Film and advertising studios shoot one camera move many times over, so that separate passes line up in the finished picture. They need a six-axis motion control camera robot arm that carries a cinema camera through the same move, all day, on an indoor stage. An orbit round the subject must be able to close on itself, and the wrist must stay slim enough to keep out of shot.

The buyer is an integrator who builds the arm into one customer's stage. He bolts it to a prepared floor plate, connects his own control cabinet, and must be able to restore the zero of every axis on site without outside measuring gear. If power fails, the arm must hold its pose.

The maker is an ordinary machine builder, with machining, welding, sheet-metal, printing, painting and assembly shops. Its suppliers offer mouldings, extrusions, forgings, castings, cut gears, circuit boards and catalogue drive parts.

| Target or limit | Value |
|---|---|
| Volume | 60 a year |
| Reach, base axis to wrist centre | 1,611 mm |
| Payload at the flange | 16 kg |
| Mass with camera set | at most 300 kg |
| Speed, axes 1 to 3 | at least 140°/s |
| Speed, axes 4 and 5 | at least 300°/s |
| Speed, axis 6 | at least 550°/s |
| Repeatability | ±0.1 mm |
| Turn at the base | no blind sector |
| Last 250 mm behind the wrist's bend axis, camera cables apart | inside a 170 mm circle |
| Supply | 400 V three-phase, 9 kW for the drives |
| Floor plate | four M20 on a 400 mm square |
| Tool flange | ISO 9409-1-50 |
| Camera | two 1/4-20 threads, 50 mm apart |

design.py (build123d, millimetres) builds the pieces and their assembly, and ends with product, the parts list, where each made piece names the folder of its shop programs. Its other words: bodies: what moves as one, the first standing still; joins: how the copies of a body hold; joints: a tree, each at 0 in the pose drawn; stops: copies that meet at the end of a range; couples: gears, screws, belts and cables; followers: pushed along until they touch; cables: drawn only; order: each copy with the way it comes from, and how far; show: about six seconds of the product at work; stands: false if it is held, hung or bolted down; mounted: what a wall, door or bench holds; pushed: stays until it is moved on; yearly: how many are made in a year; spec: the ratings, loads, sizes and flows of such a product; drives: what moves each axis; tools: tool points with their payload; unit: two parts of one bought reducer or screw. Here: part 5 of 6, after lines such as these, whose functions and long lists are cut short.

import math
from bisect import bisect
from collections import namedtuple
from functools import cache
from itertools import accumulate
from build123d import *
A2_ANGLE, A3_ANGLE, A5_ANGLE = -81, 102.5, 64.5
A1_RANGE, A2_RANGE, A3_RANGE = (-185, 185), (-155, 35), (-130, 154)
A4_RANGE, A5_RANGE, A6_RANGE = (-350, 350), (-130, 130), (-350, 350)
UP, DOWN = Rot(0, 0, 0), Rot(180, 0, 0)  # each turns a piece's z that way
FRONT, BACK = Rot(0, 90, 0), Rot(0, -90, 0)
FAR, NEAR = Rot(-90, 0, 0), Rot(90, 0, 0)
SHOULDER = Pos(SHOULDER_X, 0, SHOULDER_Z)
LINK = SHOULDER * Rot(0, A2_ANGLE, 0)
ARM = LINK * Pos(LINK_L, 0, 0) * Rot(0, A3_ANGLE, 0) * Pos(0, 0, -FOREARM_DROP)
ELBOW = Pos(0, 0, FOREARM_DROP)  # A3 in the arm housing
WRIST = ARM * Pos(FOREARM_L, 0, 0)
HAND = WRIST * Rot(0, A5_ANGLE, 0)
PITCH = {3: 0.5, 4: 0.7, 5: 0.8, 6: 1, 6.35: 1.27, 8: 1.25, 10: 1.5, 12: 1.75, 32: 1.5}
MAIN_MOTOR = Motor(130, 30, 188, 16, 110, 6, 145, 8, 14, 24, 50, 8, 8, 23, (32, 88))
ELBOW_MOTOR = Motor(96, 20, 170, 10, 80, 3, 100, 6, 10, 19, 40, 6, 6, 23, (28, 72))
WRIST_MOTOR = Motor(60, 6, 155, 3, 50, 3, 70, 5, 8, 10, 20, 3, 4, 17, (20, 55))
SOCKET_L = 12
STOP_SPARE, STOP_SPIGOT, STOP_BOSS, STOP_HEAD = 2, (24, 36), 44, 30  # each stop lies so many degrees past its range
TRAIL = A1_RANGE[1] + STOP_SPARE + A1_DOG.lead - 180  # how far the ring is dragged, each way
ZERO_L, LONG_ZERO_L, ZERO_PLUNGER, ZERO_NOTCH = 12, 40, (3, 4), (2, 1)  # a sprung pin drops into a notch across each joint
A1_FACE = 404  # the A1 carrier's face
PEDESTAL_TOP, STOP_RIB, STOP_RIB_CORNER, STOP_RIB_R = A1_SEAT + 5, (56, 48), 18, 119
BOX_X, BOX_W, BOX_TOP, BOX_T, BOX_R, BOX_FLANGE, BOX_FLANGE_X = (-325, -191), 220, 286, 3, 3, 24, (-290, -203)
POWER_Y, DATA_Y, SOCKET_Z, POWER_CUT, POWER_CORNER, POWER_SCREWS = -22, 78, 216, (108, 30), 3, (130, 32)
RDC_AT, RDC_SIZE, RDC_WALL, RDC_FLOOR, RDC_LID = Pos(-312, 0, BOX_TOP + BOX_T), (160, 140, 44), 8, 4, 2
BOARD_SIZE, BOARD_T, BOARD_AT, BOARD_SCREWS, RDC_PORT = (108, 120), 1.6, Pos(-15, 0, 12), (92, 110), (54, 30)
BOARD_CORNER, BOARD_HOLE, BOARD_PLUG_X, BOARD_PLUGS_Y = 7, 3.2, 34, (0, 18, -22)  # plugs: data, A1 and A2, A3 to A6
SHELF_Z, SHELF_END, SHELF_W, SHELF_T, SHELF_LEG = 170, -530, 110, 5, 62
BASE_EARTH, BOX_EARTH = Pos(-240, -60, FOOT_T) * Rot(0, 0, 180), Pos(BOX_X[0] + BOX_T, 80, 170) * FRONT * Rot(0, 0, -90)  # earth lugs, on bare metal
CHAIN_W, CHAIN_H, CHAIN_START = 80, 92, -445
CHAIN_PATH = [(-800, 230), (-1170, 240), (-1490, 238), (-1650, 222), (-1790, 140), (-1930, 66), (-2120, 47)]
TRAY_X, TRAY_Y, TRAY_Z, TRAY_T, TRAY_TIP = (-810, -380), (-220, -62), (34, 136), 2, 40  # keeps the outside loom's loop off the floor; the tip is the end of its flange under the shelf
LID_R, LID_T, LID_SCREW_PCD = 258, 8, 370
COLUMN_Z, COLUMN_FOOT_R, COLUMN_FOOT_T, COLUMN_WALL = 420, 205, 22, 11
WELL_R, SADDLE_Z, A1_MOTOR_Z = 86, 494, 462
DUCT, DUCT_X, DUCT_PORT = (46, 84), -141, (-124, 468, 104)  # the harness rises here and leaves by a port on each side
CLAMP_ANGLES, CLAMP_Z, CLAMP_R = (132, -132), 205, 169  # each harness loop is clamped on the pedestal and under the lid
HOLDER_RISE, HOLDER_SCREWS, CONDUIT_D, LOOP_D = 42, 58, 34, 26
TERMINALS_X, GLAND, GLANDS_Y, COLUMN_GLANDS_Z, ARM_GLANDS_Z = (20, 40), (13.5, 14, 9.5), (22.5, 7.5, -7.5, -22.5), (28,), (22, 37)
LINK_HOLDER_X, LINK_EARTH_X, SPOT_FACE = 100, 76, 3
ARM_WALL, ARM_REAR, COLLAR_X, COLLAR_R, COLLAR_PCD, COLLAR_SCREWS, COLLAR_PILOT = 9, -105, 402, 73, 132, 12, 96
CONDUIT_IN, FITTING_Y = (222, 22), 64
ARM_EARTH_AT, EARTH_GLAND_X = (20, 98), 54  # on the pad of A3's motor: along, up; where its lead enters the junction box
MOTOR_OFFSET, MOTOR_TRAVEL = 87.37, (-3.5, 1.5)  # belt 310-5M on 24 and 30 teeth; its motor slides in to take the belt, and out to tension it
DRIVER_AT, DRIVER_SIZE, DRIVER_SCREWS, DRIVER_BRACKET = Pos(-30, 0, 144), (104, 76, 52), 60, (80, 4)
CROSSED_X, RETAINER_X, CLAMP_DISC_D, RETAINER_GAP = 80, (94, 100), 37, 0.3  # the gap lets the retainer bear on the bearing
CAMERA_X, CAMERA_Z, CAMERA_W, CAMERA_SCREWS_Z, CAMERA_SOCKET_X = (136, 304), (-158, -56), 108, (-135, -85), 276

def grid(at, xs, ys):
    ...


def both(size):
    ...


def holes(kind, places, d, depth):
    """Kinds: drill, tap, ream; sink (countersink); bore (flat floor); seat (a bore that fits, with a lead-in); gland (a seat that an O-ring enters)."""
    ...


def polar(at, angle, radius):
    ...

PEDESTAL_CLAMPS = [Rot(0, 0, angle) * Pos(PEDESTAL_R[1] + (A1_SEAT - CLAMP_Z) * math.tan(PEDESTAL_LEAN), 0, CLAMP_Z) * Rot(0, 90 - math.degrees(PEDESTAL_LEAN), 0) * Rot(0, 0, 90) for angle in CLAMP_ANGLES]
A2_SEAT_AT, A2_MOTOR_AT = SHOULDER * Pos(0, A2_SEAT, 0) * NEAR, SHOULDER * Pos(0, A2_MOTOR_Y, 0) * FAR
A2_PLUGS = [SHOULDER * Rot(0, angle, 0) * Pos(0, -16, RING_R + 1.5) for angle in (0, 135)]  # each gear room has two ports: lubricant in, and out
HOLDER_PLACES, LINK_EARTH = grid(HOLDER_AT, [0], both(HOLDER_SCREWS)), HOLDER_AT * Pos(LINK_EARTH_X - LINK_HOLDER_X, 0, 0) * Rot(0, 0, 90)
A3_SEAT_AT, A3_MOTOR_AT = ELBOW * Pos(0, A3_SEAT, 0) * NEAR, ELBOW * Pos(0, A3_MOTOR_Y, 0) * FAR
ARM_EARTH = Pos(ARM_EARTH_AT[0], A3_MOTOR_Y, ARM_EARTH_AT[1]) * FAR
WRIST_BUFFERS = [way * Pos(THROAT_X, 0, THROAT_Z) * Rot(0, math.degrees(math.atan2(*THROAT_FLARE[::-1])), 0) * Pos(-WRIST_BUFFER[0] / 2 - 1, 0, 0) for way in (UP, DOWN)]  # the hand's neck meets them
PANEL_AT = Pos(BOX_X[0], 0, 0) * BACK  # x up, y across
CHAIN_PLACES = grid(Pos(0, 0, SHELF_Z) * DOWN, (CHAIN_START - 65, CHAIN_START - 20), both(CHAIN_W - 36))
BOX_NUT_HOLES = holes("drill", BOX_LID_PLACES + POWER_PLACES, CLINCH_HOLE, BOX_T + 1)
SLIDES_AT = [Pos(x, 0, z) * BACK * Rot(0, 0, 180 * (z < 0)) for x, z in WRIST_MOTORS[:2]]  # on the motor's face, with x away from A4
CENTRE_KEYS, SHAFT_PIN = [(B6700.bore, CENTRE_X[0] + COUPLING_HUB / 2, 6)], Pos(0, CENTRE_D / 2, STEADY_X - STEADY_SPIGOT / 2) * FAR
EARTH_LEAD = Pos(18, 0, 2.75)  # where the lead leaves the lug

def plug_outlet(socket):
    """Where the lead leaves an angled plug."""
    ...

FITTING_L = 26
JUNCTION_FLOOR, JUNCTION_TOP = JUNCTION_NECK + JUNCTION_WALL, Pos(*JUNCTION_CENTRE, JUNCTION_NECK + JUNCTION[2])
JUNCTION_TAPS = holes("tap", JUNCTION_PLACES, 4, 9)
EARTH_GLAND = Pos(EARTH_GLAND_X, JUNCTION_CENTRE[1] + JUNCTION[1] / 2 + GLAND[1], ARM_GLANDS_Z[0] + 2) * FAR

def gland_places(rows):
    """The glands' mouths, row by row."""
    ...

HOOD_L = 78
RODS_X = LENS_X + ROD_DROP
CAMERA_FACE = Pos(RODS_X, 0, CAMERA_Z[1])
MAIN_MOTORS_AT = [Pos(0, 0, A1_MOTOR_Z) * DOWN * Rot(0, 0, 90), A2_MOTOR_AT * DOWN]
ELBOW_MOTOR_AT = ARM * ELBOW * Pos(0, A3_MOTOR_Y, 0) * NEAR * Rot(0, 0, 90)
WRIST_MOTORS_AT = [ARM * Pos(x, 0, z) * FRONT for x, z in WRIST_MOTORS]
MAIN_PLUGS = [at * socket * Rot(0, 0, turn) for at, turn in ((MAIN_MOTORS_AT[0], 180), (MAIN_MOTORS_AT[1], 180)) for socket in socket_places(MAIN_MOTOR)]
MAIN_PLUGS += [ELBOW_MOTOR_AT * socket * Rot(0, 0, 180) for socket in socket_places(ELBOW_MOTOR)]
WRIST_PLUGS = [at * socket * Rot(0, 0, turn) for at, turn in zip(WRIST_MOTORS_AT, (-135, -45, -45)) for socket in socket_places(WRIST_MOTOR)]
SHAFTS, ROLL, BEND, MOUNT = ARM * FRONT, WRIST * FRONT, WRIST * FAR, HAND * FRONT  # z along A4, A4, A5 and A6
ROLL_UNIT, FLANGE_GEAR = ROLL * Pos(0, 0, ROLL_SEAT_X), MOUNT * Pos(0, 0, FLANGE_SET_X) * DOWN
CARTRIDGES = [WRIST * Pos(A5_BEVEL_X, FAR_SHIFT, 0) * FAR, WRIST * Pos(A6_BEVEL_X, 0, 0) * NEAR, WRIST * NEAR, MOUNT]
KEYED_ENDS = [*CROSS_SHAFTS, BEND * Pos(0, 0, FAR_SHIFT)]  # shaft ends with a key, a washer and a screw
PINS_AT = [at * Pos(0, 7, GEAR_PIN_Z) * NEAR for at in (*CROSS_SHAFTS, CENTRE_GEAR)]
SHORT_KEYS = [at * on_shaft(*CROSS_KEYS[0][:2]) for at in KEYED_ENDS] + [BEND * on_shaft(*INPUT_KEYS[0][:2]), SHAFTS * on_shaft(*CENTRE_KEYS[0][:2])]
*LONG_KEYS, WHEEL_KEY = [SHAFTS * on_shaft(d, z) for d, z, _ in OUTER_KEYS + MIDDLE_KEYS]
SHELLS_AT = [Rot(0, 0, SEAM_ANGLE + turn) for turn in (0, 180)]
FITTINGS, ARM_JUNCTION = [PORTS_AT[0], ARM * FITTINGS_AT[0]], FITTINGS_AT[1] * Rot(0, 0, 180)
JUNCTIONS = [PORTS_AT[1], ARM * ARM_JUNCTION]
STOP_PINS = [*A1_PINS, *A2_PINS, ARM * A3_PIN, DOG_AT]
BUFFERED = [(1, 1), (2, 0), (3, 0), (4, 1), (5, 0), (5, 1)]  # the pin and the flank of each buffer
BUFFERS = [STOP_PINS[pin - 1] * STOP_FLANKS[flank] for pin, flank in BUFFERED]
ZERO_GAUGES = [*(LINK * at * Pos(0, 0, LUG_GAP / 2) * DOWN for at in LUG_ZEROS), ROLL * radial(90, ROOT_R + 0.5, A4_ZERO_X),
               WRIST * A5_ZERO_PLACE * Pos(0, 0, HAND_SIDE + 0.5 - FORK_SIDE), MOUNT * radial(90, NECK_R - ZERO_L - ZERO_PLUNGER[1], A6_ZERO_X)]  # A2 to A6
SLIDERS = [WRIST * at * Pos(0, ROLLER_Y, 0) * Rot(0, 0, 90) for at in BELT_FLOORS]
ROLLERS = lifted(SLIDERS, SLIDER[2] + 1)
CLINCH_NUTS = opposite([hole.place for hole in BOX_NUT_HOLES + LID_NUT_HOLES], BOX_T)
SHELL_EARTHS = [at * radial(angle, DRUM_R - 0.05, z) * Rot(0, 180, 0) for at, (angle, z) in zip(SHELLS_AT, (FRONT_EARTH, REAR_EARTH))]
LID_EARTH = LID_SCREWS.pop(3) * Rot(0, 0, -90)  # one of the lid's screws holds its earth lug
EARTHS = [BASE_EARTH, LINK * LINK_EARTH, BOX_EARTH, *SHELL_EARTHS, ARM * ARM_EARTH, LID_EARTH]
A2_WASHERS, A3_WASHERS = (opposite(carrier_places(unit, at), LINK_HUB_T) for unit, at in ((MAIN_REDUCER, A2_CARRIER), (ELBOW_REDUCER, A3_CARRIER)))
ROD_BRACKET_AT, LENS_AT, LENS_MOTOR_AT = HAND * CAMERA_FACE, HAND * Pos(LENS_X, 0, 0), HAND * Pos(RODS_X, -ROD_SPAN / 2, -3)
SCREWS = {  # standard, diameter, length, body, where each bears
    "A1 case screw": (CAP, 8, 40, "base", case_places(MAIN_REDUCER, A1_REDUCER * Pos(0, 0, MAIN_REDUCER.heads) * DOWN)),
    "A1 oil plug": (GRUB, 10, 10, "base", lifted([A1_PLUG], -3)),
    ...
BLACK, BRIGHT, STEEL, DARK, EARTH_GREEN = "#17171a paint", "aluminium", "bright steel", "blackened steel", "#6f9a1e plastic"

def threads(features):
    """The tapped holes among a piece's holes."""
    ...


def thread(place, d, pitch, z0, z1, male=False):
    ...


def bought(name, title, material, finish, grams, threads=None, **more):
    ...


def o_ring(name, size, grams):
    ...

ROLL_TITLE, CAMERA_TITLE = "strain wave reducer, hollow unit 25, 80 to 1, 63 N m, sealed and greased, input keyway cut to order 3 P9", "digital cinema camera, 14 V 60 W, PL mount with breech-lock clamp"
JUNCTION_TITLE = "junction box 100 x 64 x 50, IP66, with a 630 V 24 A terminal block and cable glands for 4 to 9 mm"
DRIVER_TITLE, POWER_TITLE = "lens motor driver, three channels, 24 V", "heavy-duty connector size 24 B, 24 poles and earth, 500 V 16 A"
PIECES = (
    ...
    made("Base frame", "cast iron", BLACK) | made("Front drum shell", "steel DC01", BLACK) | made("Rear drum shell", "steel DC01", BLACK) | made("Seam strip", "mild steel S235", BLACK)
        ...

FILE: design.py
    | bought("Elbow seal", "rotary shaft seal 22 x 35 x 7, FKM", "rubber FKM", "black rubber", 7) | bought("Flange seal", "rotary shaft seal 35 x 47 x 7, FKM", "rubber FKM", "black rubber", 10)
    | bought("Shaft seal", "rotary shaft seal 12 x 17 x 2.5, FKM", "rubber FKM", "black rubber", 0.6) | bought("Seal sleeve", "hardened and ground shaft sleeve 10 x 12 x 2.5", "bearing steel", STEEL, 0.7)
    | o_ring("Main O-ring", "155x3", 4) | o_ring("Elbow O-ring", "128x3", 3) | o_ring("Face O-ring", "110x2", 1.4) | o_ring("Hub O-ring", "48x2.5", 1) | o_ring("Root O-ring", "43x1.5", 0.3)
    | o_ring("Cartridge O-ring", "25x1.5", 0.2) | o_ring("Cover O-ring", "67x1.5", 0.5) | o_ring("Nose O-ring", "61x1.5", 0.4) | o_ring("Retainer O-ring", "55x1.5", 0.4)
    | bought("Gear screw seal", "bonded seal M6, 6.7 x 11 x 1, nitrile, 400 bar", "zinc steel", "zinc steel", 0.35) | bought("Earth lug", "bare ring terminal 6 mm2, M6", "copper, tinned", "tin", 2.1)
    | bought("Earth washer", "serrated lock washer DIN 6798 A M6", "spring steel", "zinc steel", 0.4)
    | bought("Long key", "parallel key DIN 6885 A 3 x 3 x 10", "steel C45", STEEL, 0.7) | bought("Short key", "parallel key DIN 6885 A 3 x 3 x 6", "steel C45", STEEL, 0.4)
    | bought("Wheel key", "parallel key DIN 6885 A 3 x 3 x 16", "steel C45", STEEL, 1.1) | bought("Shaft pin", "spring pin ISO 8752 2.5 x 12", "spring steel", DARK, 0.3)
    | bought("Gear pin", "spring pin ISO 8752 2.5 x 14", "spring steel", DARK, 0.3) | bought("End washer", "large washer ISO 7093 M4", "steel", "zinc steel", 0.8)
    | {"Plate dowel": {"bought": "ISO2338 6x16"}, "Flange dowel": {"bought": "ISO2338 6x12"}, "Shelf nut": {"bought": "ISO4032 M6"}, "Roller pin": {"bought": "ISO2338 6x12"}}
    | {"Clinch nut": {"bought": "CLINCH M4"}, "Earth nut": {"bought": "ISO4032 M6"}, "Motor washer": {"bought": "ISO7089 M5"}, "A2 washer": {"bought": "ISO7089 M12"}, "A3 washer": {"bought": "ISO7089 M10"}}
    | bought("Buffer", "polyurethane block buffer 30 x 28 x 50, 95 Shore A", "TPU", "black rubber", 44) | bought("Short buffer", "polyurethane block buffer 30 x 28 x 25, 95 Shore A", "TPU", "black rubber", 22)
    | bought("Wrist buffer", "polyurethane strip buffer 60 x 16 x 8, 95 Shore A", "TPU", "black rubber", 8)
    | bought("Zero gauge", "gauge cartridge M6 x 12, sealed, with sprung pin", "stainless steel", STEEL, 2.5, [thread(UP, 6, PITCH[6], ZERO_L, 0, True)])
    | bought("Long zero gauge", "gauge cartridge M6 x 40, with sprung pin of 15 stroke", "stainless steel", STEEL, 8, [thread(UP, 6, PITCH[6], LONG_ZERO_L, 0, True)])
    | bought("A2 drain plug", "hexagon head plug M10 x 1.5 with collar, magnetic", "steel", DARK, 14, [thread(UP, 10, PITCH[10], 0, -10, True)])
    | bought("Conduit fitting", "conduit fitting M32 x 1.5 for 34 mm conduit, with strain relief", "PA6", "black plastic", 30, [thread(UP, 32, PITCH[32], 0, -12, True)])
    | bought("Column junction box", JUNCTION_TITLE + ", four", "PBT-GF30", "black plastic", 190, threads(JUNCTION_TAPS)) | bought("Arm junction box", JUNCTION_TITLE + ", nine", "PBT-GF30", "black plastic", 200, threads(JUNCTION_TAPS))
    | bought("Junction lid", "lid with gasket for a junction box 100 x 64", "PBT-GF30", "black plastic", 19)
    | bought("Junction bush", "long male conduit bush M32 x 1.5", "brass", "nickel", 75, [thread(UP, 32, PITCH[32], JUNCTION_FLOOR, -12, True)])
    | bought("Window trim", "clip-on edge trim for 2 mm sheet, 440 long", "rubber EPDM", "black rubber", 24) | bought("Box gasket", "self-adhesive closed-cell EPDM foam strip 15 x 6", "foam", "black rubber", 10)
    | bought("Cable clamp", "cable clamp for 34 mm conduit or bundle", "PA6", "black plastic", 50) | bought("Edge trim", "clip-on edge trim for 2 mm sheet, with steel clamp insert", "rubber EPDM", "black rubber", 140)
    | bought("Grommet", "cable grommet for a 30 mm hole, 7 mm panel", "rubber EPDM", "black rubber", 4)
    | bought("Gauge plug", "rubber plug 10 x 7, with a pull hole", "rubber EPDM", "black rubber", 0.6)
    | bought("Large motor plug", "angled motor plug M23, keyed, 630 V 28 A", "zinc", DARK, 110, [thread(UP, 23, 1, 2, SOCKET_L)])
    | bought("Small motor plug", "angled motor plug M17, keyed, 630 V 14 A", "zinc", DARK, 60, [thread(UP, 17, 1, 2, SOCKET_L)])
    | bought("Power socket", POWER_TITLE + ", bulkhead housing with a locking clamp at each end", "aluminium", "dark grey paint", 320) | bought("Power plug", POWER_TITLE + ", hood", "aluminium", "dark grey paint", 450)
    | bought("Data socket", "panel socket M23, 17 poles, keyed", "brass", "nickel", 60, [thread(UP, 23, 1, 0, -BOX_T - 8, True), thread(UP, 23, 1, 3 + SOCKET_L, 5, True)])
    | bought("Data socket nut", "panel nut M23 x 1", "brass", "nickel", 8, [thread(UP, 23, 1, 0, 4)]) | bought("Data plug", "cable plug M23, 17 poles, keyed", "zinc", "nickel", 110, [thread(UP, 23, 1, 5, 3 + SOCKET_L)])
    | bought("Cable carrier", "closed energy chain 80 x 92 in a textile sleeve, 1.7 m, with end bracket", "PA6", "#1b1b20 plastic", 3400, threads(holes("tap", CHAIN_PLACES, 6, 10)))
    | bought("Lens driver", DRIVER_TITLE, "aluminium", BLACK, 480, threads(holes("tap", grid(DOWN, [0], both(DRIVER_SCREWS / 2)), 5, 9))) | bought("Driver lamp", DRIVER_TITLE, "PC", "#ff3014 plastic", 1)
    | bought("Camera", CAMERA_TITLE, "aluminium", BLACK, 2400, threads(holes("tap", [Pos(CAMERA_X[0], 0, z) * BACK for z in CAMERA_SCREWS_Z], 6.35, 10) + holes("tap", grid(CAMERA_FACE, [0], both(22)), 5, 11)))
    | bought("Lens mount", CAMERA_TITLE, "titanium", STEEL, 280) | bought("Lens", "cinema prime lens, PL mount, 114 mm front", "aluminium", BLACK, 1700)
    | bought("Matte box", "clamp-on matte box for a 114 mm front", "carbon fibre", "#202024 plastic", 520) | bought("Lens motor", "focus motor with 15 mm rod clamp, 24 V", "aluminium", BLACK, 260)
    | bought("Rod", "camera rod 15 mm, solid", "aluminium", DARK, 80)
    | {name: {"bought": f"{standard} M{d}x{length}", "finish": DARK} for name, (standard, d, length, _, _) in SCREWS.items()}
    | bought("Camera screw", "socket cap screw 1/4-20 UNC x 5/8", "alloy steel", DARK, 6, [thread(UP, 6.35, PITCH[6.35], 0, -16, True)])
)


def named(piece, *numbers):
    return [f"{piece}-{k}" for k in numbers or (1,)]


def firsts(*pieces):
    return [f"{piece}-1" for piece in pieces]


def numbered(piece, places):
    return named(piece, *range(1, len(places) + 1))


def buffers_on(pin):
    """Each buffer's number and its copy."""
    names = named("Buffer", 1, 2, 3, 4) + named("Short buffer", 1, 2)
    return [(k + 1, name) for k, name in enumerate(names) if BUFFERED[k][0] == pin]


def stop_parts(*pins):
    return named("Stop pin", *pins) + [copy for pin in pins for k, buffer in buffers_on(pin) for copy in (buffer, f"Stop screw-{k}")]


def junction(k, box):
    return [box, f"Junction bush-{k}", f"Junction lid-{k}", *named("Junction lid screw", *range(4 * k - 3, 4 * k + 1)), f"Conduit fitting-{k}"]

def motor_case(name, k):
    return [f"{name} {part}-{k}" for part in ("housing", "stator", "brake", "resolver")]


def cartridge(k):
    """What stands still in cartridge k."""
    return [f"{piece}-{k}" for piece in ("Cartridge", "Mesh shim", "Cartridge O-ring", "Shaft seal")] + named("Shaft bearing outer", 2 * k - 1, 2 * k)


def cross_shaft(k):
    """What turns with the shaft of cartridge k."""
    return [f"{piece}-{k}" for piece in ("Cross shaft", "Gear pin", "Inner spacer", "Short key", "End washer", "End screw")] + named("Shaft bearing inner", 2 * k - 1, 2 * k)


BODIES = {
    "base": firsts("Base frame"),
    "column": firsts("Column", "Column hub", "Turning lid", "Main reducer carrier") + named("Main reducer case", 2) + named("Main O-ring", 2) + motor_case("Main motor", 1) + motor_case("Main motor", 2)
    + named("Large motor plug", 1, 2, 3, 4) + stop_parts(3, 4, 6) + firsts("Long zero gauge", "A2 drain plug") + named("Face O-ring", 1, 2, 3) + junction(1, "Column junction box-1")
    + named("Cable clamp", 4, 5) + ["Loom guard-1", "Earth lug-7", "Earth washer-7"],
    "link": firsts("Link arm", "Cable clamp", "Elbow reducer carrier") + named("Main reducer carrier", 2) + named("Zero gauge", 1, 2) + named("Hub O-ring", 1, 2)
    + numbered("A2 washer", A2_WASHERS) + numbered("A3 washer", A3_WASHERS) + ["Earth lug-2", "Earth washer-2", "Earth screw-2"],
    "arm": firsts("Arm housing", "Elbow reducer case", "Elbow O-ring", "Elbow seal", "Driver bracket", "Lens driver", "Driver lamp", "Motor plate", "Outer tube bearing outer", "Middle tube bearing outer", "Wrist housing", "Guard tube", "Roll unit housing")
    + firsts("Wave washer", "Belt hatch", "Gauge arm") + named("Zero gauge", 3) + named("Motor slide", 1, 2) + ["Earth lug-6", "Earth washer-6", "Earth screw-6"]
    + motor_case("Elbow motor", 1) + [part for k in (1, 2, 3) for part in motor_case("Wrist motor", k)] + named("Large motor plug", 5, 6) + named("Small motor plug", *range(1, 7))
    + stop_parts(5) + named("Motor washer", *range(1, 9)) + junction(2, "Arm junction box-1") + named("Plate dowel", 1, 2) + named("Motor belt", 1, 2),
    "fork": firsts("Fork", "Root hub", "Roll unit output", "Trunnion", "Input cover", "Bend circular spline", "Far hand bearing inner", "Near hand bearing inner", "Far belt", "Near belt", "Near belt cover", "Far belt cover")
    + firsts("Root O-ring", "Cover O-ring", "Bearing cap", "Gauge plug") + named("Middle tube bearing outer", 2) + cartridge(1) + cartridge(2) + cartridge(3) + named("Shaft bearing outer", 9) + named("Shaft seal", 5)
    + [f"{piece}-{k}" for piece in ("Tension slider", "Roller pin", "Roller shim", "Roller inner", "Wrist buffer") for k in (1, 2)] + named("Zero gauge", 4),
    "hand": firsts("Hand housing", "Gauge plate", "Nose", "Retainer", "Flange circular spline", "Flange bearing outer", "Flange seal", "Bend flexspline", "Boss ring", "Pilot bearing outer", "Far hand bearing outer", "Near hand bearing outer")
    + firsts("Nose O-ring", "Retainer O-ring") + cartridge(4) + named("Zero gauge", 5),
    "flange": firsts("Tool flange", "Clamp disc", "Flange shim", "Flange flexspline", "Flange bearing inner", "Flange dowel", "Camera adapter", "Camera plate", "Camera", "Lens mount", "Lens", "Matte box", "Rod bracket", "Lens motor") + named("Rod", 1, 2),
    "stop ring": firsts("Stop ring"),
    "A1 rotor": firsts("Main motor rotor", "Main reducer short input gear"),
    "A2 rotor": named("Main motor rotor", 2) + named("Main reducer input gear", 1),
    "A3 rotor": firsts("Elbow motor rotor", "Elbow reducer input gear", "Gear screw seal"),
    "A4 rotor": firsts("Wrist motor rotor", "Motor pulley"),
    "A5 rotor": named("Wrist motor rotor", 2) + named("Motor pulley", 2),
    "outer tube": firsts("Outer tube", "Outer tube pulley", "Circlip", "Outer tube bearing inner", "Roll unit input") + named("Long key", 1, 2),
    "middle tube": firsts("Middle tube", "Middle tube pulley", "Bevel wheel", "Wheel key", "Steady bearing outer") + named("Long key", 3) + named("Middle tube bearing inner", 1, 2) + named("Centre bearing outer", 1, 2),
    "centre shaft": firsts("Centre shaft", "Rear centre shaft", "Shaft pin", "Steady bearing inner", "Coupling spider", "Gear spacer") + named("Coupling hub", 1, 2)
    + named("Wrist motor rotor", 3) + named("Centre bearing inner", 1, 2) + named("Mitre gear", 4) + named("Gear pin", 5) + named("Short key", 7),
    "far cross shaft": cross_shaft(1) + firsts("Bevel pinion", "Wrist pulley"),
    "near cross shaft": cross_shaft(2) + named("Mitre gear", 1) + named("Wrist pulley", 2),
    "axis shaft": cross_shaft(3) + named("Mitre gear", 2) + named("Wrist pulley", 3),
    "flange input": cross_shaft(4) + named("Mitre gear", 3) + firsts("Flange wave generator"),
    "bend input": firsts("Input shaft", "Bend wave generator", "Pilot bearing inner", "Seal sleeve") + named("Shaft bearing inner", 9) + named("Wrist pulley", 4) + named("Short key", 5, 6) + named("End washer", 5) + named("End screw", 5),
    "far roller": named("Roller outer", 1),
    "near roller": named("Roller outer", 2),
}
for screw_name, (*_, body_name, screw_places) in SCREWS.items():
    if body_name:
        BODIES[body_name] += numbered(screw_name, screw_places)


def spot(frame, x=0, y=0, z=0):
    return [round(v, 3) for v in (frame * Pos(x, y, z)).position]


def way(frame, x=0, y=0, z=1):
    return [round(v, 6) for v in ((frame * Pos(x, y, z)).position - frame.position).normalized()]


def hinge(name, on, moves, frame, limits=None, pose=0):
    return {"name": name, "type": "hinge", "on": on, "moves": moves, "at": spot(frame), "axis": way(frame), **({"range": [end - pose for end in limits]} if limits else {})}


def put(what, frame=None, travel=0, sense=1):
    """It comes down the frame's z."""
    return {"put": what if isinstance(what, list) else [what], **({"from": way(frame, z=sense), "travel": travel} if frame else {})}


def group(name, steps, frame, travel, sense=1):
    """Built aside, then put as one."""
    return [{"group": name, "steps": steps}, put(f"@{name}", frame, travel, sense)]


def driven(name, *numbers, travel=0):
    """The screws of a name: one step for all that point the same way."""
    _, _, length, _, places = SCREWS[name]
    steps = {}
    for k in numbers or range(1, len(places) + 1):
        steps.setdefault(tuple(round(v, 3) for v in way(places[k - 1])), put([], places[k - 1], travel or length + 2))["put"].append(f"{name}-{k}")
    return list(steps.values())


def collar_screw(k):
    """It comes in from the side, behind the fork."""
    _, _, length, _, places = SCREWS["Collar screw"]
    return {"put": [f"Collar screw-{k}"], "path": [[(length + 2) * v for v in way(places[k - 1])], [40 * v for v in way(places[k - 1], 1, 0, 0)]]}


def rings(name, k=1):
    return [f"{name} inner-{k}", f"{name} outer-{k}"]


def motor_steps(name, k, at, on_shaft_end, screw):
    return [put(motor_case(name, k) + named(f"{name} rotor", k)), *(put(copy, at, 60) for copy in on_shaft_end), *driven(screw)]


def stop_steps(*pins):
    """Each pin gets its buffers, and is pressed home."""
    dressed = lambda pin: [put(f"Stop pin-{pin}"), *(step for k, buffer in buffers_on(pin) for step in (put(buffer, BUFFERS[k - 1], 10), *driven("Stop screw", k, travel=60)))]
    return [step for pin in pins for step in group(f"stop {pin}", dressed(pin), STOP_PINS[pin - 1], STOP_SPIGOT[1] + 4)]


def gauge_step(k, travel=20):
    return put(f"Zero gauge-{k}", ZERO_GAUGES[k - 1], travel)


def earth_steps(k, travel, *screw):
    return [put(f"Earth lug-{k}", EARTHS[k - 1], travel), put(f"Earth washer-{k}", EARTHS[k - 1], travel), *driven(*screw or ("Earth screw", k))]


def port_steps(k, box):
    """The conduit's fitting on the near side. On the far side the trunks' bare ends are drawn into the box, and the motors' finished leads are wired to them there."""
    at = JUNCTIONS[k - 1]
    return [put(f"Conduit fitting-{k}", FITTINGS[k - 1], 15), put(box, at, 20), put(f"Junction bush-{k}", at, 80), put(f"Junction lid-{k}", at, 20), *driven("Junction lid screw", *range(4 * k - 3, 4 * k + 1))]


def stretched_on(o_ring):
    return {"put": [o_ring], "in_place": "opened"}


def reducer_steps(name, k, seal):
    return [put([f"{name} case-{k}", f"{name} carrier-{k}"]), stretched_on(seal)]


def cartridge_steps(k, gear):
    at = CARTRIDGES[k - 1]
    shell = [put(f"Cartridge-{k}"), put(f"Shaft seal-{k}", at, 12), put(f"Mesh shim-{k}", at, 30, -1), stretched_on(f"Cartridge O-ring-{k}")]
    return [put(f"Cross shaft-{k}"), put(gear, at, 15, -1), put(f"Gear pin-{k}", PINS_AT[k - 1], 20), put(rings("Shaft bearing", 2 * k - 1), at, 40), put(f"Inner spacer-{k}", at, 35),
            *group(f"shell {k}", shell, at, 40), put(rings("Shaft bearing", 2 * k), at, 20), put(f"Short key-{k}", SHORT_KEYS[k - 1], 6)]


def shaft_end(k):
    return [put(f"End washer-{k}", KEYED_ENDS[k - 1], 8), *driven("End screw", k)]


def laid_on(belt):
    return {"put": [belt], "in_place": "wound"}  # an endless belt, flexed over its pulleys while it is slack


def wrist_belt_steps(k, belt, pulleys, shafts):
    """The roller, then the belt with both its pulleys; the roller is pushed in until the belt is taut, and clamped."""
    at = SLIDERS[k - 1]
    slider = [put(f"Tension slider-{k}"), put(f"Roller pin-{k}", at, 14), put(f"Roller shim-{k}", at, 10), put(rings("Roller", k), at, 10)]
    return [*group(f"roller {k}", slider, at, 20), *group(f"belt {k}", [put(named("Wrist pulley", *pulleys)), laid_on(belt)], at, 14),
            *(step for shaft in shafts for step in shaft_end(shaft)), *driven("Slider screw", 2 * k - 1, 2 * k)]


def belt_motor_steps(k):
    """The motor on its slide goes in near A4, where the belt is slack; the belt is led over the pulley through its window, and the jack screw draws it taut."""
    at, axis, screws = ARM * SLIDES_AT[k - 1], f"A{k + 3}", range(4 * k - 3, 4 * k + 1)
    motor = [*motor_steps("Wrist motor", k, SHAFTS, [f"Motor pulley-{k}"], f"{axis} pulley screw"), put(f"Motor slide-{k}", SHAFTS, 50), *driven("Belt motor screw", *screws)]
    return [{"group": f"{axis} motor", "steps": motor}, {"put": [f"@{axis} motor"], "path": [[MOTOR_TRAVEL[0] * v for v in way(at, 1, 0, 0)], [70 * v for v in way(at)]]},
            put(named("Motor washer", *screws), at, 170), *driven("Slide screw", *screws), *driven("Jack screw", k)]


def keyed_behind(k):
    """A key that is laid into its tube inside the belt room."""
    return {"put": [f"Long key-{k}"], "path": [[5 * v for v in way(LONG_KEYS[k - 1])], [-60 * v for v in way(SHAFTS)]]}


BASE_ORDER = [
    put("Base frame-1"), *group("A1 reducer", reducer_steps("Main reducer", 1, "Main O-ring-1"), UP, 40), *driven("A1 case screw"), *driven("A1 oil plug"), *stop_steps(1, 2), put("Stop ring-1", UP, 50),
    *(put(f"Cable clamp-{k + 2}", at, 20) for k, at in enumerate(PEDESTAL_CLAMPS)), *driven("Pedestal clamp screw"),
    *group("rear drum", [put("Rear drum shell-1"), *(put(f"Seam strip-{k + 1}", SHELLS_AT[k] * BACK, 20) for k in (0, 1)), *driven("Rear seam screw"), put("Edge trim-2", UP, 30),
                         stretched_on("Window trim-1"), *earth_steps(5, 10), put("Earth nut-3", SHELL_EARTHS[1], 10, -1)], UP, 420),
    *driven("Curb screw", 5, 6, 7, 8), put("Box gasket-1", PANEL_AT, 20),
    *group("connector box", [put("Connector box-1"), put(named("Clinch nut", 1, 2, 3, 4), DOWN, 10), put(named("Clinch nut", 5, 6, 7, 8), PANEL_AT, 10, -1),
                             *earth_steps(3, 10), put("Earth nut-1", PANEL_AT, 10), put("Power socket-1", PANEL_AT, 20), *driven("Power socket screw"), put("Data socket-1", PANEL_AT, 20), put("Data socket nut-1", PANEL_AT, 15, -1),
                             put("Carrier shelf-1", PANEL_AT, 20), *driven("Shelf screw"), put(named("Shelf nut", 1, 2, 3, 4), PANEL_AT, 15, -1)], PANEL_AT, 160),
    *driven("Box foot screw"), *earth_steps(1, 10), {"group": "box lid", "steps": [put("Box lid-1"), put(named("Clinch nut", 9, 10, 11, 12), DOWN, 10)]},
    {"put": ["@box lid"], "path": [[-4, 0, 0], [0, 0, 20]]}, *driven("Box lid screw"),
    put("Resolver box-1", UP, 20), *driven("Resolver box screw"),
    {"put": ["Grommet-1"], "in_place": "opened"},  # it is squeezed into its hole
    put("Resolver board-1", UP, 40), *driven("Board screw"), put("Resolver lid-1", UP, 20), *driven("Resolver lid screw"),
    put("Power plug-1", PANEL_AT, 20), put("Data plug-1", PANEL_AT, 20), put("Cable carrier-1", UP, 120), put("Cable tray-1", NEAR, 120), *driven("Carrier screw")]
COLUMN_ORDER = [
    *group("column", [put("Column-1"), put("Column hub-1", DOWN, 50), *driven("Hub screw"), *driven("Hub oil plug"), put("Face O-ring-1", DOWN, 10), put("Stop pin-6", DOWN, 40), put("Turning lid-1", DOWN, 40), *driven("Turning lid screw"),
                      *earth_steps(7, 10, "Lid earth screw"), put("Loom guard-1", UP, 20), *driven("Loom guard screw"),
                      put(named("Cable clamp", 4, 5), DOWN, 20), *driven("Lid clamp screw")], UP, 90), *driven("A1 carrier screw"), put("Long zero gauge-1", UP, 45),
    *group("front drum", [put("Front drum shell-1"), put("Edge trim-1", UP, 30), *earth_steps(4, 10), put("Earth nut-2", SHELL_EARTHS[0], 10, -1)], SHELLS_AT[0] * FAR, 260),  # it opens the way to the harness
    *driven("Front seam screw"), *driven("Curb screw", 1, 2, 3, 4),
    put("Face O-ring-2", UP, 10), *group("A1 motor", motor_steps("Main motor", 1, MAIN_MOTORS_AT[0], ["Main reducer short input gear-1"], "A1 gear screw"), UP, 380), *driven("A1 motor screw"),
    *group("A2 reducer", reducer_steps("Main reducer", 2, "Main O-ring-2"), NEAR, 50), *driven("A2 case screw"), *driven("A2 oil plug"), put("A2 drain plug-1", A2_PLUGS[1], 12),
    put("Face O-ring-3", FAR, 10), *group("A2 motor", motor_steps("Main motor", 2, MAIN_MOTORS_AT[1], ["Main reducer input gear-1"], "A2 gear screw"), FAR, 140), *driven("A2 motor screw"),
    *stop_steps(3, 4), *port_steps(1, "Column junction box-1"),
    *group("link", [put("Link arm-1"), gauge_step(1, 140), gauge_step(2, 160), put(named("Hub O-ring", 1, 2), FAR, 10),
                    *earth_steps(2, 100), put("Cable clamp-1", NEAR, 100), *driven("Holder screw")], NEAR, 40), put(numbered("A2 washer", A2_WASHERS), NEAR, 80), *driven("A2 carrier screw")]
ARM_ORDER = [
    *group("arm", [put("Arm housing-1"), put("Elbow seal-1", NEAR, 45), *group("A3 reducer", reducer_steps("Elbow reducer", 1, "Elbow O-ring-1"), NEAR, 30), *driven("A3 case screw"),
                   *driven("A3 oil plug"), *stop_steps(5), *port_steps(2, "Arm junction box-1"), *earth_steps(6, 10)], FAR, 40),
    put(numbered("A3 washer", A3_WASHERS), NEAR, 90), *driven("A3 carrier screw"),
    *group("A3 motor", motor_steps("Elbow motor", 1, ELBOW_MOTOR_AT, firsts("Elbow reducer input gear", "Gear screw seal"), "A3 gear screw"), FAR, 190), *driven("A3 motor screw"),
    *group("lens driver", [put("Driver bracket-1"), put(firsts("Lens driver", "Driver lamp"), ARM, 20), *driven("Driver screw")], FAR, 130), *driven("Driver bracket screw")]
SHAFT_ORDER = [
    put("Middle tube-1"), put(rings("Centre bearing", 2), SHAFTS, 10),
    *group("centre shaft", [put("Centre shaft-1"), put(rings("Steady bearing"), SHAFTS, 30, -1), put("Rear centre shaft-1", SHAFTS, 25, -1), put("Shaft pin-1", SHAFTS * SHAFT_PIN, 15)], SHAFTS, 700, -1),
    put(rings("Centre bearing", 1), SHAFTS, 25, -1)]
NOSE_ORDER = [
    put("Tool flange-1"), put("Flange dowel-1", MOUNT, 12),  # the bare flange's head lies on a ring anvil
    *group("retainer", [put("Retainer-1"), put("Flange seal-1", MOUNT, 10)], MOUNT, 35, -1), put(rings("Flange bearing"), MOUNT, 25, -1), stretched_on("Retainer O-ring-1"), put("Nose-1", MOUNT, 30, -1),
    put("Flange shim-1", MOUNT, 35, -1), put("Clamp disc-1", MOUNT, 35, -1), put("Flange flexspline-1", MOUNT, 30, -1), *driven("Flange cup screw"), put("Flange circular spline-1", MOUNT, 12, -1), *driven("Flange spline screw"),
    stretched_on("Nose O-ring-1")]
HAND_ORDER = [
    put("Hand housing-1"), put(rings("Pilot bearing"), FAR, 45), put(rings("Far hand bearing"), FAR, 15), put(rings("Near hand bearing"), NEAR, 15),
    *group("flange input", cartridge_steps(4, "Mitre gear-3"), MOUNT, 65), *driven("Hand cartridge screw"), put("Flange wave generator-1", MOUNT, 14), *shaft_end(4),
    *group("flange unit", NOSE_ORDER, MOUNT, 30), *driven("Nose screw"), put("Gauge plate-1", NEAR, 10), *driven("Gauge plate screw"), *driven("Hand grease plug"), gauge_step(5)]
COVER_ORDER = [
    put("Input cover-1"), stretched_on("Cover O-ring-1"), put("Bend circular spline-1", NEAR, 10), put("Trunnion-1", NEAR, 10), *driven("Bend spline screw")]
WRIST_ORDER = [
    put("Wrist housing-1"), put(firsts("Roll unit housing", "Roll unit output", "Roll unit input"), ROLL, 40), *driven("Roll unit screw"),
    *group("root hub", [put("Root hub-1"), put(rings("Middle tube bearing", 2), ROLL, 15, -1), stretched_on("Root O-ring-1")], ROLL, 10), *driven("Root hub screw"),
    *group("inner shafts", SHAFT_ORDER, ROLL, 170, -1), put("Wheel key-1", WHEEL_KEY, 6), put("Bevel wheel-1", ROLL, 70), put("Gear spacer-1", ROLL, 35), put("Mitre gear-4", ROLL, 15), put("Gear pin-5", PINS_AT[4], 20),
    *group("outer tube", [put("Outer tube-1"), put("Long key-2", LONG_KEYS[1], 6)], ROLL, 590, -1), put("Guard tube-1", ROLL, 590, -1), put("Fork-1", ROLL, 65), *driven("Fork screw", travel=240),
    *(put(f"Wrist buffer-{k + 1}", WRIST * at, 20) for k, at in enumerate(WRIST_BUFFERS)), *driven("Wrist buffer screw"),
    *group("hand", HAND_ORDER, ROLL, 100),
    # Until the fork's cartridges go in, a stepped anvil through the near cheek centres the hand, and backs the pilot bearing's inner ring and the input shaft's end
    put("Bend flexspline-1", FAR, 40), put("Boss ring-1", FAR, 40), *driven("Bend cup screw"),
    *group("bend input", [put("Input shaft-1"), put("Short key-6", SHORT_KEYS[5], 6), put("Bend wave generator-1", FAR, 30)], FAR, 45),
    *group("input cover", COVER_ORDER, FAR, 45), *driven("Input cover screw"), put(rings("Shaft bearing", 9), FAR, 20), put("Seal sleeve-1", FAR, 15),
    *(step for k, gear in ((1, "Bevel pinion-1"), (2, "Mitre gear-1"), (3, "Mitre gear-2")) for step in group(f"cartridge {k}", cartridge_steps(k, gear), CARTRIDGES[k - 1], 50)), *driven("Fork cartridge screw"),
    put("Short key-5", SHORT_KEYS[4], 6), *group("bearing cap", [put("Bearing cap-1"), put("Shaft seal-5", FAR, 6)], FAR, 15), *driven("Bearing cap screw"), *driven("Fork grease plug"),
    *wrist_belt_steps(1, "Far belt-1", (1, 4), (1, 5)), *wrist_belt_steps(2, "Near belt-1", (2, 3), (2, 3)),
    gauge_step(4), put("Near belt cover-1", NEAR, 15), put("Far belt cover-1", FAR, 20), *driven("Belt cover screw"), put("Gauge plug-1", NEAR, 12)]
REAR_ORDER = [
    put("Gauge arm-1", FAR, 20), *driven("Gauge arm screw"), gauge_step(3),
    put(rings("Outer tube bearing"), SHAFTS, 60, -1), keyed_behind(1), put("Outer tube pulley-1", SHAFTS, 60, -1), put("Circlip-1", SHAFTS, 50, -1), laid_on("Motor belt-1"),
    put("Long key-3", LONG_KEYS[2], 6), put("Middle tube pulley-1", SHAFTS, 35, -1), laid_on("Motor belt-2"), put(rings("Middle tube bearing", 1), SHAFTS, 25, -1),
    put(named("Plate dowel", 1, 2), SHAFTS, 12, -1), put("Short key-7", SHORT_KEYS[6], 6), put("Coupling hub-1", SHAFTS, 15, -1), put("Coupling spider-1", SHAFTS, 15, -1),
    *group("motor plate", [put("Motor plate-1"), put("Wave washer-1", SHAFTS, 25)], SHAFTS, 50, -1), *driven("Motor plate screw"),
    *belt_motor_steps(1), *belt_motor_steps(2), put("Belt hatch-1", FAR, 20), *driven("Hatch screw"),
    *group("A6 motor", [put(motor_case("Wrist motor", 3) + named("Wrist motor rotor", 3)), put("Coupling hub-2", SHAFTS, 20)], SHAFTS, 50, -1), *driven("A6 motor screw"),
    *(put(f"Large motor plug-{k + 1}", at, 14) for k, at in enumerate(MAIN_PLUGS)), *(put(f"Small motor plug-{k + 1}", at, 14) for k, at in enumerate(WRIST_PLUGS))]
CAMERA_ORDER = [
    put("Camera adapter-1", MOUNT, 14), put("Camera plate-1", MOUNT, 10), *driven("Mount screw"), put(firsts("Camera", "Lens mount"), MOUNT, 20), *driven("Camera screw"),
    put("Rod bracket-1", HAND, 50), *driven("Rod bracket screw"), put(named("Rod", 1, 2), HAND, 25), *driven("Rod screw"), put("Lens motor-1", HAND, 200),
    {**put("Lens-1", HAND, 20), "turn": {"at": spot(LENS_AT), "axis": way(LENS_AT), "angle": 45}},
    put("Matte box-1", HAND, 15)]
ORDER = BASE_ORDER + COLUMN_ORDER + ARM_ORDER + group("wrist", WRIST_ORDER, ROLL, 560) + [collar_screw(k + 1) for k in range(COLLAR_SCREWS)] + REAR_ORDER + CAMERA_ORDER

PRESSED_INNERS = [("Outer tube bearing", 1, "Outer tube-1"), *(("Middle tube bearing", k, "Middle tube-1") for k in (1, 2)), ("Centre bearing", 1, "Rear centre shaft-1"), ("Centre bearing", 2, "Centre shaft-1"),
                  ("Steady bearing", 1, "Centre shaft-1"), *(("Shaft bearing", k, f"Cross shaft-{(k + 1) // 2}") for k in range(1, 9)), ("Shaft bearing", 9, "Input shaft-1"), ("Pilot bearing", 1, "Input shaft-1"),
                  ("Flange bearing", 1, "Tool flange-1"), *(("Roller", k, f"Roller pin-{k}") for k in (1, 2))]
PRESSED_OUTERS = [("Outer tube bearing", 1, "Arm housing-1"), ("Middle tube bearing", 2, "Root hub-1"), *((name, 1, "Hand housing-1") for name in ("Pilot bearing", "Far hand bearing", "Near hand bearing"))]
JOINS = [
    *([rings(name, k)[side], seat, "press"] for side, seats in enumerate((PRESSED_INNERS, PRESSED_OUTERS)) for name, k, seat in seats),
    *([f"Gear pin-{k}", f"Cross shaft-{k}", "press"] for k in (1, 2, 3, 4)), ["Gear pin-5", "Centre shaft-1", "press"], ["Bevel wheel-1", "Middle tube-1", "glue"],
    ["Rear centre shaft-1", "Centre shaft-1", "press"], ["Shaft pin-1", "Centre shaft-1", "press"], ["Coupling hub-1", "Rear centre shaft-1", "clamp"], ["Coupling hub-2", "Wrist motor rotor-3", "clamp"],
    *([f"Shaft seal-{k}", f"Cartridge-{k}", "press"] for k in (1, 2, 3, 4)), ["Shaft seal-5", "Bearing cap-1", "press"],
    ["Elbow seal-1", "Arm housing-1", "press"], ["Flange seal-1", "Retainer-1", "press"], *([dowel, "Arm housing-1", "press"] for dowel in named("Plate dowel", 1, 2)), ["Flange dowel-1", "Tool flange-1", "press"],
    *([f"Roller pin-{k}", f"Tension slider-{k}", "press"] for k in (1, 2)), ["Guard tube-1", "Wrist housing-1", "glue"], ["Gauge plug-1", "Near belt cover-1", "press"],
    *([f"Stop pin-{k + 1}", f"{seat}-1", "press"] for k, seat in enumerate(("Base frame", "Base frame", "Column", "Column", "Arm housing", "Column"))),
    *([f"Centre bearing outer-{k}", "Middle tube-1", "glue"] for k in (1, 2)), *([f"Shaft bearing outer-{k}", f"Cartridge-{(k + 1) // 2}", "glue"] for k in range(1, 9)),
    *([nut, "Connector box-1" if k < len(BOX_NUT_HOLES) else "Box lid-1", "press"] for k, nut in enumerate(numbered("Clinch nut", CLINCH_NUTS))),
    ["Window trim-1", "Rear drum shell-1", "clamp"], ["Box gasket-1", "Rear drum shell-1", "glue"],
    ["Edge trim-1", "Front drum shell-1", "clamp"], ["Edge trim-2", "Rear drum shell-1", "clamp"], ["Power plug-1", "Power socket-1", "clamp"], ["Lens-1", "Lens mount-1", "clamp"], ["Matte box-1", "Lens-1", "clamp"], ["Lens motor-1", "Rod-1", "clamp"]]

FRAMES = {"base": UP, "column": UP, "link": LINK, "arm": ARM, "flange": HAND}


def cable(d, *runs, finish="black rubber"):
    """Along runs (body, corner, corner, ...), each in its body's own frame; every corner is rounded as widely as its legs allow."""
    bodies = [body for body, *corners in runs for _ in corners]
    corners = [(FRAMES[body] * Pos(*corner)).position for body, *corners in runs for corner in corners]
    legs = [b - a for a, b in zip(corners, corners[1:])]
    turns = [0, *(math.tan(math.radians(a.get_angle(b)) / 2) + 1e-6 for a, b in zip(legs, legs[1:])), 0]
    radii = [leg.length / (a + b or 1) for leg, a, b in zip(legs, turns, turns[1:])]
    stations = [(bodies[0], corners[0], legs[0])]
    for k in range(1, len(legs)):
        come, go, radius = legs[k - 1].normalized(), legs[k].normalized(), min(radii[k - 1], radii[k])
        cut = radius * turns[k]
        middle = [(corners[k] + (go - come).normalized() * (math.hypot(radius, cut) - radius), come + go)] if turns[k] > 0.4 else []
        stations += [(bodies[k], *station) for station in ((corners[k] - come * cut, come), *middle, (corners[k] + go * cut, go))]
    stations.append((bodies[-1], corners[-1], legs[-1]))
    stations = [stations[0], *(a for a, b in zip(stations[1:], stations[2:]) if min((b[1] - a[1]).length, (a[1] - corners[0]).length) > min(d, 12)), stations[-1]]
    return {"d": d, "finish": finish, "through": [[body, [round(v, 2) for v in at], [round(v, 4) for v in heading.normalized()]] for body, at, heading in stations]}


def in_carrier(y, rise):
    """Corners from the carrier's far end to its bracket."""
    return [(x, y, z + rise) for x, z in (*CHAIN_PATH[::-1], (SHELF_END - 90, SOCKET_Z))]


def corners_in(frame, *corners):
    return [tuple((frame * Pos(*corner)).position) for corner in corners]


def lap(side, leg, out):
    """The corners of a rolling loop's lower or upper leg, so far outside its clamp's centre."""
    r = (LOOP_R[leg] + out) / math.cos(math.radians(15))
    return [tuple(polar(Pos(0, 0, LOOP_Z[leg]), side * angle, r).position) for angle in (*(CLAMP_ANGLES[0] - past for past in (-15, 15, 45, 75)), 5)]


def into_junction(at, x, y=0):
    """The last corners of a trunk, through the bush to the terminal block."""
    return corners_in(at, (x, y, 34), (TERMINALS_X[0], y, 48))


def up_duct(side, x, y, port_x, port_y=0):
    """From under the lid, clear of the stop ring, to the port on that side."""
    z = DUCT_PORT[1] - port_y
    end = into_junction(JUNCTIONS[0], port_x, port_y) if side > 0 else [(DUCT_PORT[0] + port_x, -PORT_MOUTH, z)]
    return [(x, side * y, LOOP_Z[1]), (x + 2, side * y, COLUMN_Z + 5), (DUCT_PORT[0] + port_x, side * (y + 4), z), *end]


def round_pedestal(d, side, out, start, riser, port_x):
    """From the connector box in a rolling loop round the pedestal, and up the column's duct."""
    return cable(d, ("base", *start, (-LOOP_R[0] - out - 16, side * 22, LOOP_Z[0]), *lap(side, 0, out)), ("column", *lap(side, 1, out)[::-1], *up_duct(side, *riser, port_x)))


def loop_sleeve(side):
    """Corrugated conduit from clamp to clamp: it keeps a loop's bend, and its trunks off the sheet metal."""
    end = lambda leg: corners_in(Rot(0, 0, side * CLAMP_ANGLES[0]), (LOOP_R[leg], side * 15, LOOP_Z[leg]))
    return cable(LOOP_D, ("base", *end(0), *lap(side, 0, 0)[1:]), ("column", *lap(side, 1, 0)[:0:-1], *end(1)), finish="#232327 plastic")


def from_gland(at, gland):
    """The first corners of a motor's lead, from the terminal block."""
    _, y, z = gland.position
    return corners_in(at, (TERMINALS_X[1], y, z), tuple(gland.position))


def into_plug(frame, plug, socket, straight):
    """The last two corners of a motor's lead."""
    outlet = frame.inverse() * plug * plug_outlet(socket)
    return tuple((outlet * Pos(0, 0, straight)).position), tuple(outlet.position)


def earth_lead(body, lug, straight, *corners):
    return cable(4, (body, *(tuple((lug * EARTH_LEAD * Pos(past, 0, 0)).position) for past in (0, straight)), *corners), finish=EARTH_GREEN)


def arm_earth_lead():
    x, y, z = (ARM_JUNCTION * EARTH_GLAND).position
    over, terminal = z + 20, z - 30
    corners = (ARM_EARTH_AT[0] + 100, y, over), (x, y, over), (x, y, terminal), (CONDUIT_IN[0] - TERMINALS_X[1], y, terminal)
    return earth_lead("arm", ARM_EARTH, 40, *corners)


def column_lead(d, k, plug, straight, *corners):
    start = from_gland(JUNCTIONS[0], gland_places(COLUMN_GLANDS_Z)[k])
    _, y, z = start[1]
    return cable(d, ("column", *start, (25 + 25 * (3 - k), y, z), *corners, *into_plug(UP, plug, MAIN_MOTOR.socket, straight)))


def arm_lead(d, k, *corners):
    """Out of gland k, and down under A3's motor."""
    start, row = from_gland(ARM_JUNCTION, gland_places(ARM_GLANDS_Z)[k]), k % len(GLANDS_Y)
    _, y, z = start[1]
    return cable(d, ("arm", *start, (108 + 2.5 * row, y, z), (56 + 7 * row, y, -26 - 10 * row), *corners))


def wrist_lead(k, gland):
    corner, end = into_plug(ARM, WRIST_PLUGS[k], WRIST_MOTOR.socket, 24)
    y = 88 + 4 * k
    return arm_lead((5.5, 6.5)[k % 2], gland, (-60, y, -26 - 10 * (gland % len(GLANDS_Y))), (corner[0] + 50, y, corner[2]), corner, end)


def loom_up(shift, rise, y):
    """The outside loom, out of the carrier, through a loop in the tray that pays out as A1 turns, along the conduit in a bow that pays out as A2 leans forward, and up the link."""
    slack = [(-412, -100 + shift, 256), (-440, -115 + shift, 150), (-690 + shift, -115 + shift, 160 - shift), (-780 + shift, -150 + shift, TRAY_Z[0] + 10), (-420, -190 + shift, TRAY_Z[0] + 10)]
    return [("base", *in_carrier(y, 19), (CHAIN_START + 25, y, SOCKET_Z + 22), *slack, (-392, -130 + shift, 290), (-305, -105 + shift, 413 + rise)),
            ("column", (-240, -110 + shift, 455 + rise / 4), (-150, -116 + shift, 504 + rise / 2), (-95, -128 + shift, 515), (15, -275, 525 + shift), (175, -335, 575 + shift)),
            ("link", (70, -300, 20 + shift), (200, -250, 10 + shift), (LINK_TIE_X, -247, 6 + shift), (540, -250, 20 + shift), (700, -232, 16 + shift))]


def loom_down(shift):
    """From the elbow past the forearm's strap, and in a hanging loop to the camera."""
    return [("arm", (235, -100, 122 + shift), (300 + shift, -63, 40), (ARM_TIE_X + 14 + shift, -63, -40), (392 + shift, -80, -245), (480 + shift, -80, -365)),
            ("flange", (372 + shift, -76, -215))]


def camera_lead(d, shift, rise, y):
    socket = (CAMERA_SOCKET_X, y, CAMERA_Z[0] - 10)
    return cable(d, *loom_up(shift, rise, 2 * shift - 14), ("arm", (5, -205, 122 + shift), (115, -120, 142 + shift)), *loom_down(shift),
                 ("flange", (345 + shift, -72, -70), (250, -70, -42 - shift), (138 + shift, -70, -62), (142 + shift, -72, -198), (332, -84, -228 + shift), (332, y, -256), (*socket[:2], -228), socket))


def round_forearm(x):
    return [(x, -62.5 * math.cos(k * math.pi / 8), 62.5 * math.sin(k * math.pi / 8)) for k in range(1, 16, 2)]


def wrap(run, d, start, end):
    """A sleeve or tape round a cable, between two of its stations."""
    return {**run, "d": d, "through": run["through"][start:end]}


def wear_ring(run, d, k, start, end):
    """A ring on a conduit, from start to end past one of its stations."""
    body, at, heading = run["through"][k]
    return {**run, "d": d, "through": [[body, [round(p + past * h, 2) for p, h in zip(at, heading)], heading] for past in (start, end)]}


LOOP_R, LOOP_Z = (166, CLAMP_R), (CLAMP_Z + 5, COLUMN_Z - LID_T - HOLDER_RISE)
LINK_TIE_X, ARM_TIE_X, ARM_STRAP_X = 350, 315, 280
SOCKET_BACK, BOARD_EDGE, BOARD_LEADS_Z, PORT_X = BOX_X[0] + 10, (RDC_AT * BOARD_AT).position.X + BOARD_PLUG_X, 312, RDC_AT.position.X + RDC_PORT[0]
DRIVER_IN, DRIVER_OUT = (DRIVER_AT * Pos(-34, -DRIVER_SIZE[1] / 2 - 8, 9)).position, (DRIVER_AT * Pos(DRIVER_SIZE[0] / 2 + 14, 22, 16)).position
PORT_MOUTH, ARM_MOUTH = DUCT_PORT[2] + FITTING_L - 4, FITTING_Y + FITTING_L - 4
CONDUIT = cable(CONDUIT_D, ("column", (DUCT_PORT[0], -PORT_MOUTH, DUCT_PORT[1]), (DUCT_PORT[0], -255, DUCT_PORT[1]), (135, -275, 519)),
                ("link", (-25, -215, 17), (60, -172, 0), (330, -172, 0), (551, -164, 10), (672, -420, -76)),
                ("arm", (272, -292, 160), (CONDUIT_IN[0], -136, CONDUIT_IN[1]), (CONDUIT_IN[0], -ARM_MOUTH, CONDUIT_IN[1])), finish="#232327 plastic")
CAMERA_POWER = camera_lead(7, 0, 0, -30)

# Supply, from the cabinet through the carrier:
#   drive outputs 0 to 400 V three-phase: A1 and A2 6 A (18 A peak), A3 3.2 A (9 A), A4 to A6 1.5 A (4.5 A), with earth: motor cable, power socket, the two power trunks;
#   24 V brakes, 4 A in all, on two cores of the same cables; the cabinet's stop circuit cuts the drives and this rail, and the brakes close by their springs;
#   24 V 10 mA through the motors' thermal protectors, in series in one loop for each power trunk, on the power socket's last four poles; an open loop stops the drives;
#   24 V 0.3 A and RS-485 to the resolver board: data cable and data socket; the board feeds the six resolvers through the two signal trunks,
#     counts the motors' turns from the gauged zeros, and stores the counts at power-down, when the brakes hold them;
#   14 V 5 A, video and sync to the camera, 24 V 2 A and control to the lens driver and its focus motor: the outside loom.
# The cabinet keeps every move under 9 kW by slowing all its axes alike, so that the camera holds its path.
# The cabinet fuses every rail, and each drive limits its current to what the axis's gearing bears. Earth goes to the lugs on base, connector box, both drum shells, turning lid, link and arm housing, and to each motor's housing.
# Each motor has a power lead (phases, earth, brake, thermal protector) and a resolver lead: A1 and A2 from the column's junction box, A3 to A6 from the arm's, which the conduit feeds.
CABLES = [
    cable(22, ("base", *in_carrier(-12, -11), (-500, POWER_Y, SOCKET_Z), (BOX_X[0] - HOOD_L - 16, POWER_Y, SOCKET_Z))),  # motor cable
    cable(8, ("base", *in_carrier(16, -11), (-443, 12, SOCKET_Z), (-405, DATA_Y, SOCKET_Z), (BOX_X[0] - 62, DATA_Y, SOCKET_Z))),  # data cable

    cable(6, ("base", (SOCKET_BACK + 1, DATA_Y, SOCKET_Z), (PORT_X - 14, DATA_Y, SOCKET_Z), (PORT_X - 7, 0, 250), (PORT_X - 7, 0, BOARD_LEADS_Z - 2), (BOARD_EDGE, BOARD_PLUGS_Y[0], BOARD_LEADS_Z - 2))),  # data socket to board
    earth_lead("base", BASE_EARTH, 32, (-290, -60, SOCKET_Z), (SOCKET_BACK, -60, SOCKET_Z)), earth_lead("base", BOX_EARTH, 22, (-292, 26, 178), (-292, 26, SOCKET_Z), (SOCKET_BACK, 26, SOCKET_Z)),  # to the power socket
    earth_lead("link", LINK_EARTH, 18, (LINK_EARTH_X, -172, 36), (LINK_EARTH_X, -172, 12)),  # into the conduit
    earth_lead("base", SHELL_EARTHS[0], 40, (-186, 52, 160), (-230, 34, 165), (-275, 20, SOCKET_Z + 6), (SOCKET_BACK, 20, SOCKET_Z + 6)),  # through the window to the power socket
    earth_lead("base", SHELL_EARTHS[1], 14, (-198, 42, 155), (-232, 28, 158), (-275, 20, SOCKET_Z - 6), (SOCKET_BACK, 20, SOCKET_Z - 6)),
    earth_lead("column", LID_EARTH, 14, (-152, 34, 402), *up_duct(1, -150, 34, 1, 8)[1:]),  # to the column's junction box
    arm_earth_lead(),
    round_pedestal(14, -1, 4.5, [(SOCKET_BACK, -22, SOCKET_Z)], (-155, 9), -5),  # power trunk, A3 to A6
    round_pedestal(13, 1, 4.5, [(SOCKET_BACK, 10, SOCKET_Z)], (-155, 9), -5),  # power trunk, A1 and A2
    round_pedestal(9, -1, -7.5, [(BOARD_EDGE, BOARD_PLUGS_Y[2], BOARD_LEADS_Z), (PORT_X + 3, -5, BOARD_LEADS_Z), (PORT_X + 3, -5, 232)], (-151, 25), 7),  # signal trunk, A3 to A6
    round_pedestal(7, 1, -7.5, [(BOARD_EDGE, BOARD_PLUGS_Y[1], BOARD_LEADS_Z), (PORT_X + 3, 6, BOARD_LEADS_Z), (PORT_X + 3, 6, 232)], (-151, 25), 7),  # signal trunk, A1 and A2
    loop_sleeve(-1), loop_sleeve(1),
    column_lead(6, 2, MAIN_PLUGS[0], 99, (50, 132, 618)), column_lead(9, 3, MAIN_PLUGS[1], 99, (25, 132, 562)),  # A1
    column_lead(6, 1, MAIN_PLUGS[2], 50), column_lead(9, 0, MAIN_PLUGS[3], 50),  # A2
    CONDUIT, wear_ring(CONDUIT, 45, 5, 16, 50), wear_ring(CONDUIT, 46, 6, 16, 36),  # it holds both trunks of A3 to A6
    *(cable(d, ("arm", (CONDUIT_IN[0] - x, -ARM_MOUTH, CONDUIT_IN[1] + y), *into_junction(ARM_JUNCTION, x, y))) for d, x, y in ((14, -3.5, 4.5), (9, 8, 2.2))),  # the trunks cross the arm above the guard tube
    *(arm_lead(d, gland, *into_plug(ARM, plug, ELBOW_MOTOR.socket, 62)) for plug, d, gland in zip(MAIN_PLUGS[4:], (6, 8), (4, 5))),  # A3
    *(wrist_lead(k, gland) for k, gland in enumerate((3, 2, 1, 0, 6, 7))),  # A4 to A6
    # The outside loom has slack for all of A1, A2 and A3. Its hanging loop is tied up anew for each shot, and as drawn doesn't serve the whole ranges of A4 and A6
    CAMERA_POWER, camera_lead(6, 8, -16, 0),  # video and sync
    cable(5, *loom_up(15, -32, 14), ("arm", (-45, -205, 118), (DRIVER_IN.X, -90, DRIVER_IN.Z), tuple(DRIVER_IN))),  # lens driver
    cable(5, ("arm", tuple(DRIVER_OUT), (85, DRIVER_OUT.Y, DRIVER_OUT.Z), (130, -90, 132)), *loom_down(-7), ("flange", (352, -66, -120), (RODS_X + 26, -8, -80), (RODS_X + 26, -8, -36))),  # focus motor
    wrap(CAMERA_POWER, 17, -22, -20), wrap(CAMERA_POWER, 18, -19, -15),  # tape round the hanging loop
    cable(3, ("link", *((LINK_TIE_X, y, z) for y, z in ((-255, 14), (-249, 55), (-230, 70), (-122, 71), (-106, 57), (-106, -57), (-122, -71), (-230, -70), (-244, -55), (-254, 0))))),  # ties
    cable(3, ("arm", (ARM_TIE_X, -71, 3), *round_forearm(ARM_TIE_X), (ARM_TIE_X, -71, -3))), cable(3, ("arm", (ARM_STRAP_X, -58, 3), *round_forearm(ARM_STRAP_X), (ARM_STRAP_X, -58, -3))),
    cable(3, ("column", (-168, -109, 446), (-160, -124, 464), (-137, -124, 514), (-137, -93, 514), (-158, -95, 468), (-168, -103, 446)), finish=STEEL),  # the band that holds the loom on the column
]

product = {
    "name": "Motion control camera robot",
    "yearly": 60,
    "pieces": PIECES,
    "bodies": BODIES,
    "joins": JOINS,
    "joints": [  # A1, A2, A3 and A5 meet buffers 2 degrees past their ranges; no cable of the arm passes A4 and A6, and they have no stop
        hinge("A1", "base", "column", Pos(0, 0, A1_FACE), A1_RANGE), hinge("A2", "column", "link", SHOULDER * FAR, A2_RANGE, A2_ANGLE), hinge("A3", "link", "arm", ARM * ELBOW * FAR, A3_RANGE, A3_ANGLE),
        hinge("A4", "arm", "fork", ROLL_UNIT, A4_RANGE), hinge("A5", "fork", "hand", BEND, A5_RANGE, A5_ANGLE), hinge("A6", "hand", "flange", MOUNT * Pos(0, 0, CROSSED_X), A6_RANGE),
        hinge("stop ring", "base", "stop ring", Pos(0, 0, PEDESTAL_TOP), both(2 * TRAIL)),
        hinge("A1 rotor", "column", "A1 rotor", Pos(0, 0, A1_MOTOR_Z)), hinge("A2 rotor", "column", "A2 rotor", A2_MOTOR_AT), hinge("A3 rotor", "arm", "A3 rotor", ARM * A3_MOTOR_AT),
        hinge("A4 rotor", "arm", "A4 rotor", WRIST_MOTORS_AT[0]), hinge("A5 rotor", "arm", "A5 rotor", WRIST_MOTORS_AT[1]),
        # The middle tube and the centre shaft run in the arm and the fork, and the axis shaft in the fork; each is named on the link whose gear it meets
        hinge("outer tube", "arm", "outer tube", SHAFTS), hinge("middle tube", "fork", "middle tube", ROLL_UNIT), hinge("centre shaft", "fork", "centre shaft", ROLL_UNIT),
        hinge("far cross shaft", "fork", "far cross shaft", CARTRIDGES[0]), hinge("bend input", "fork", "bend input", BEND),
        hinge("near cross shaft", "fork", "near cross shaft", CARTRIDGES[1] * DOWN), hinge("axis shaft", "hand", "axis shaft", BEND), hinge("flange input", "hand", "flange input", MOUNT),
        hinge("far roller", "fork", "far roller", ROLLERS[0]), hinge("near roller", "fork", "near roller", ROLLERS[1] * DOWN)],
    "followers": [{"joint": "stop ring", "between": ["Stop ring-1", "Stop pin-6"], "pushed": True}],
    "stops": [{"joint": "stop ring", "at": end, "between": ["Stop ring-1", f"Buffer-{k + 1}"]} for k, end in enumerate(both(2 * TRAIL))],
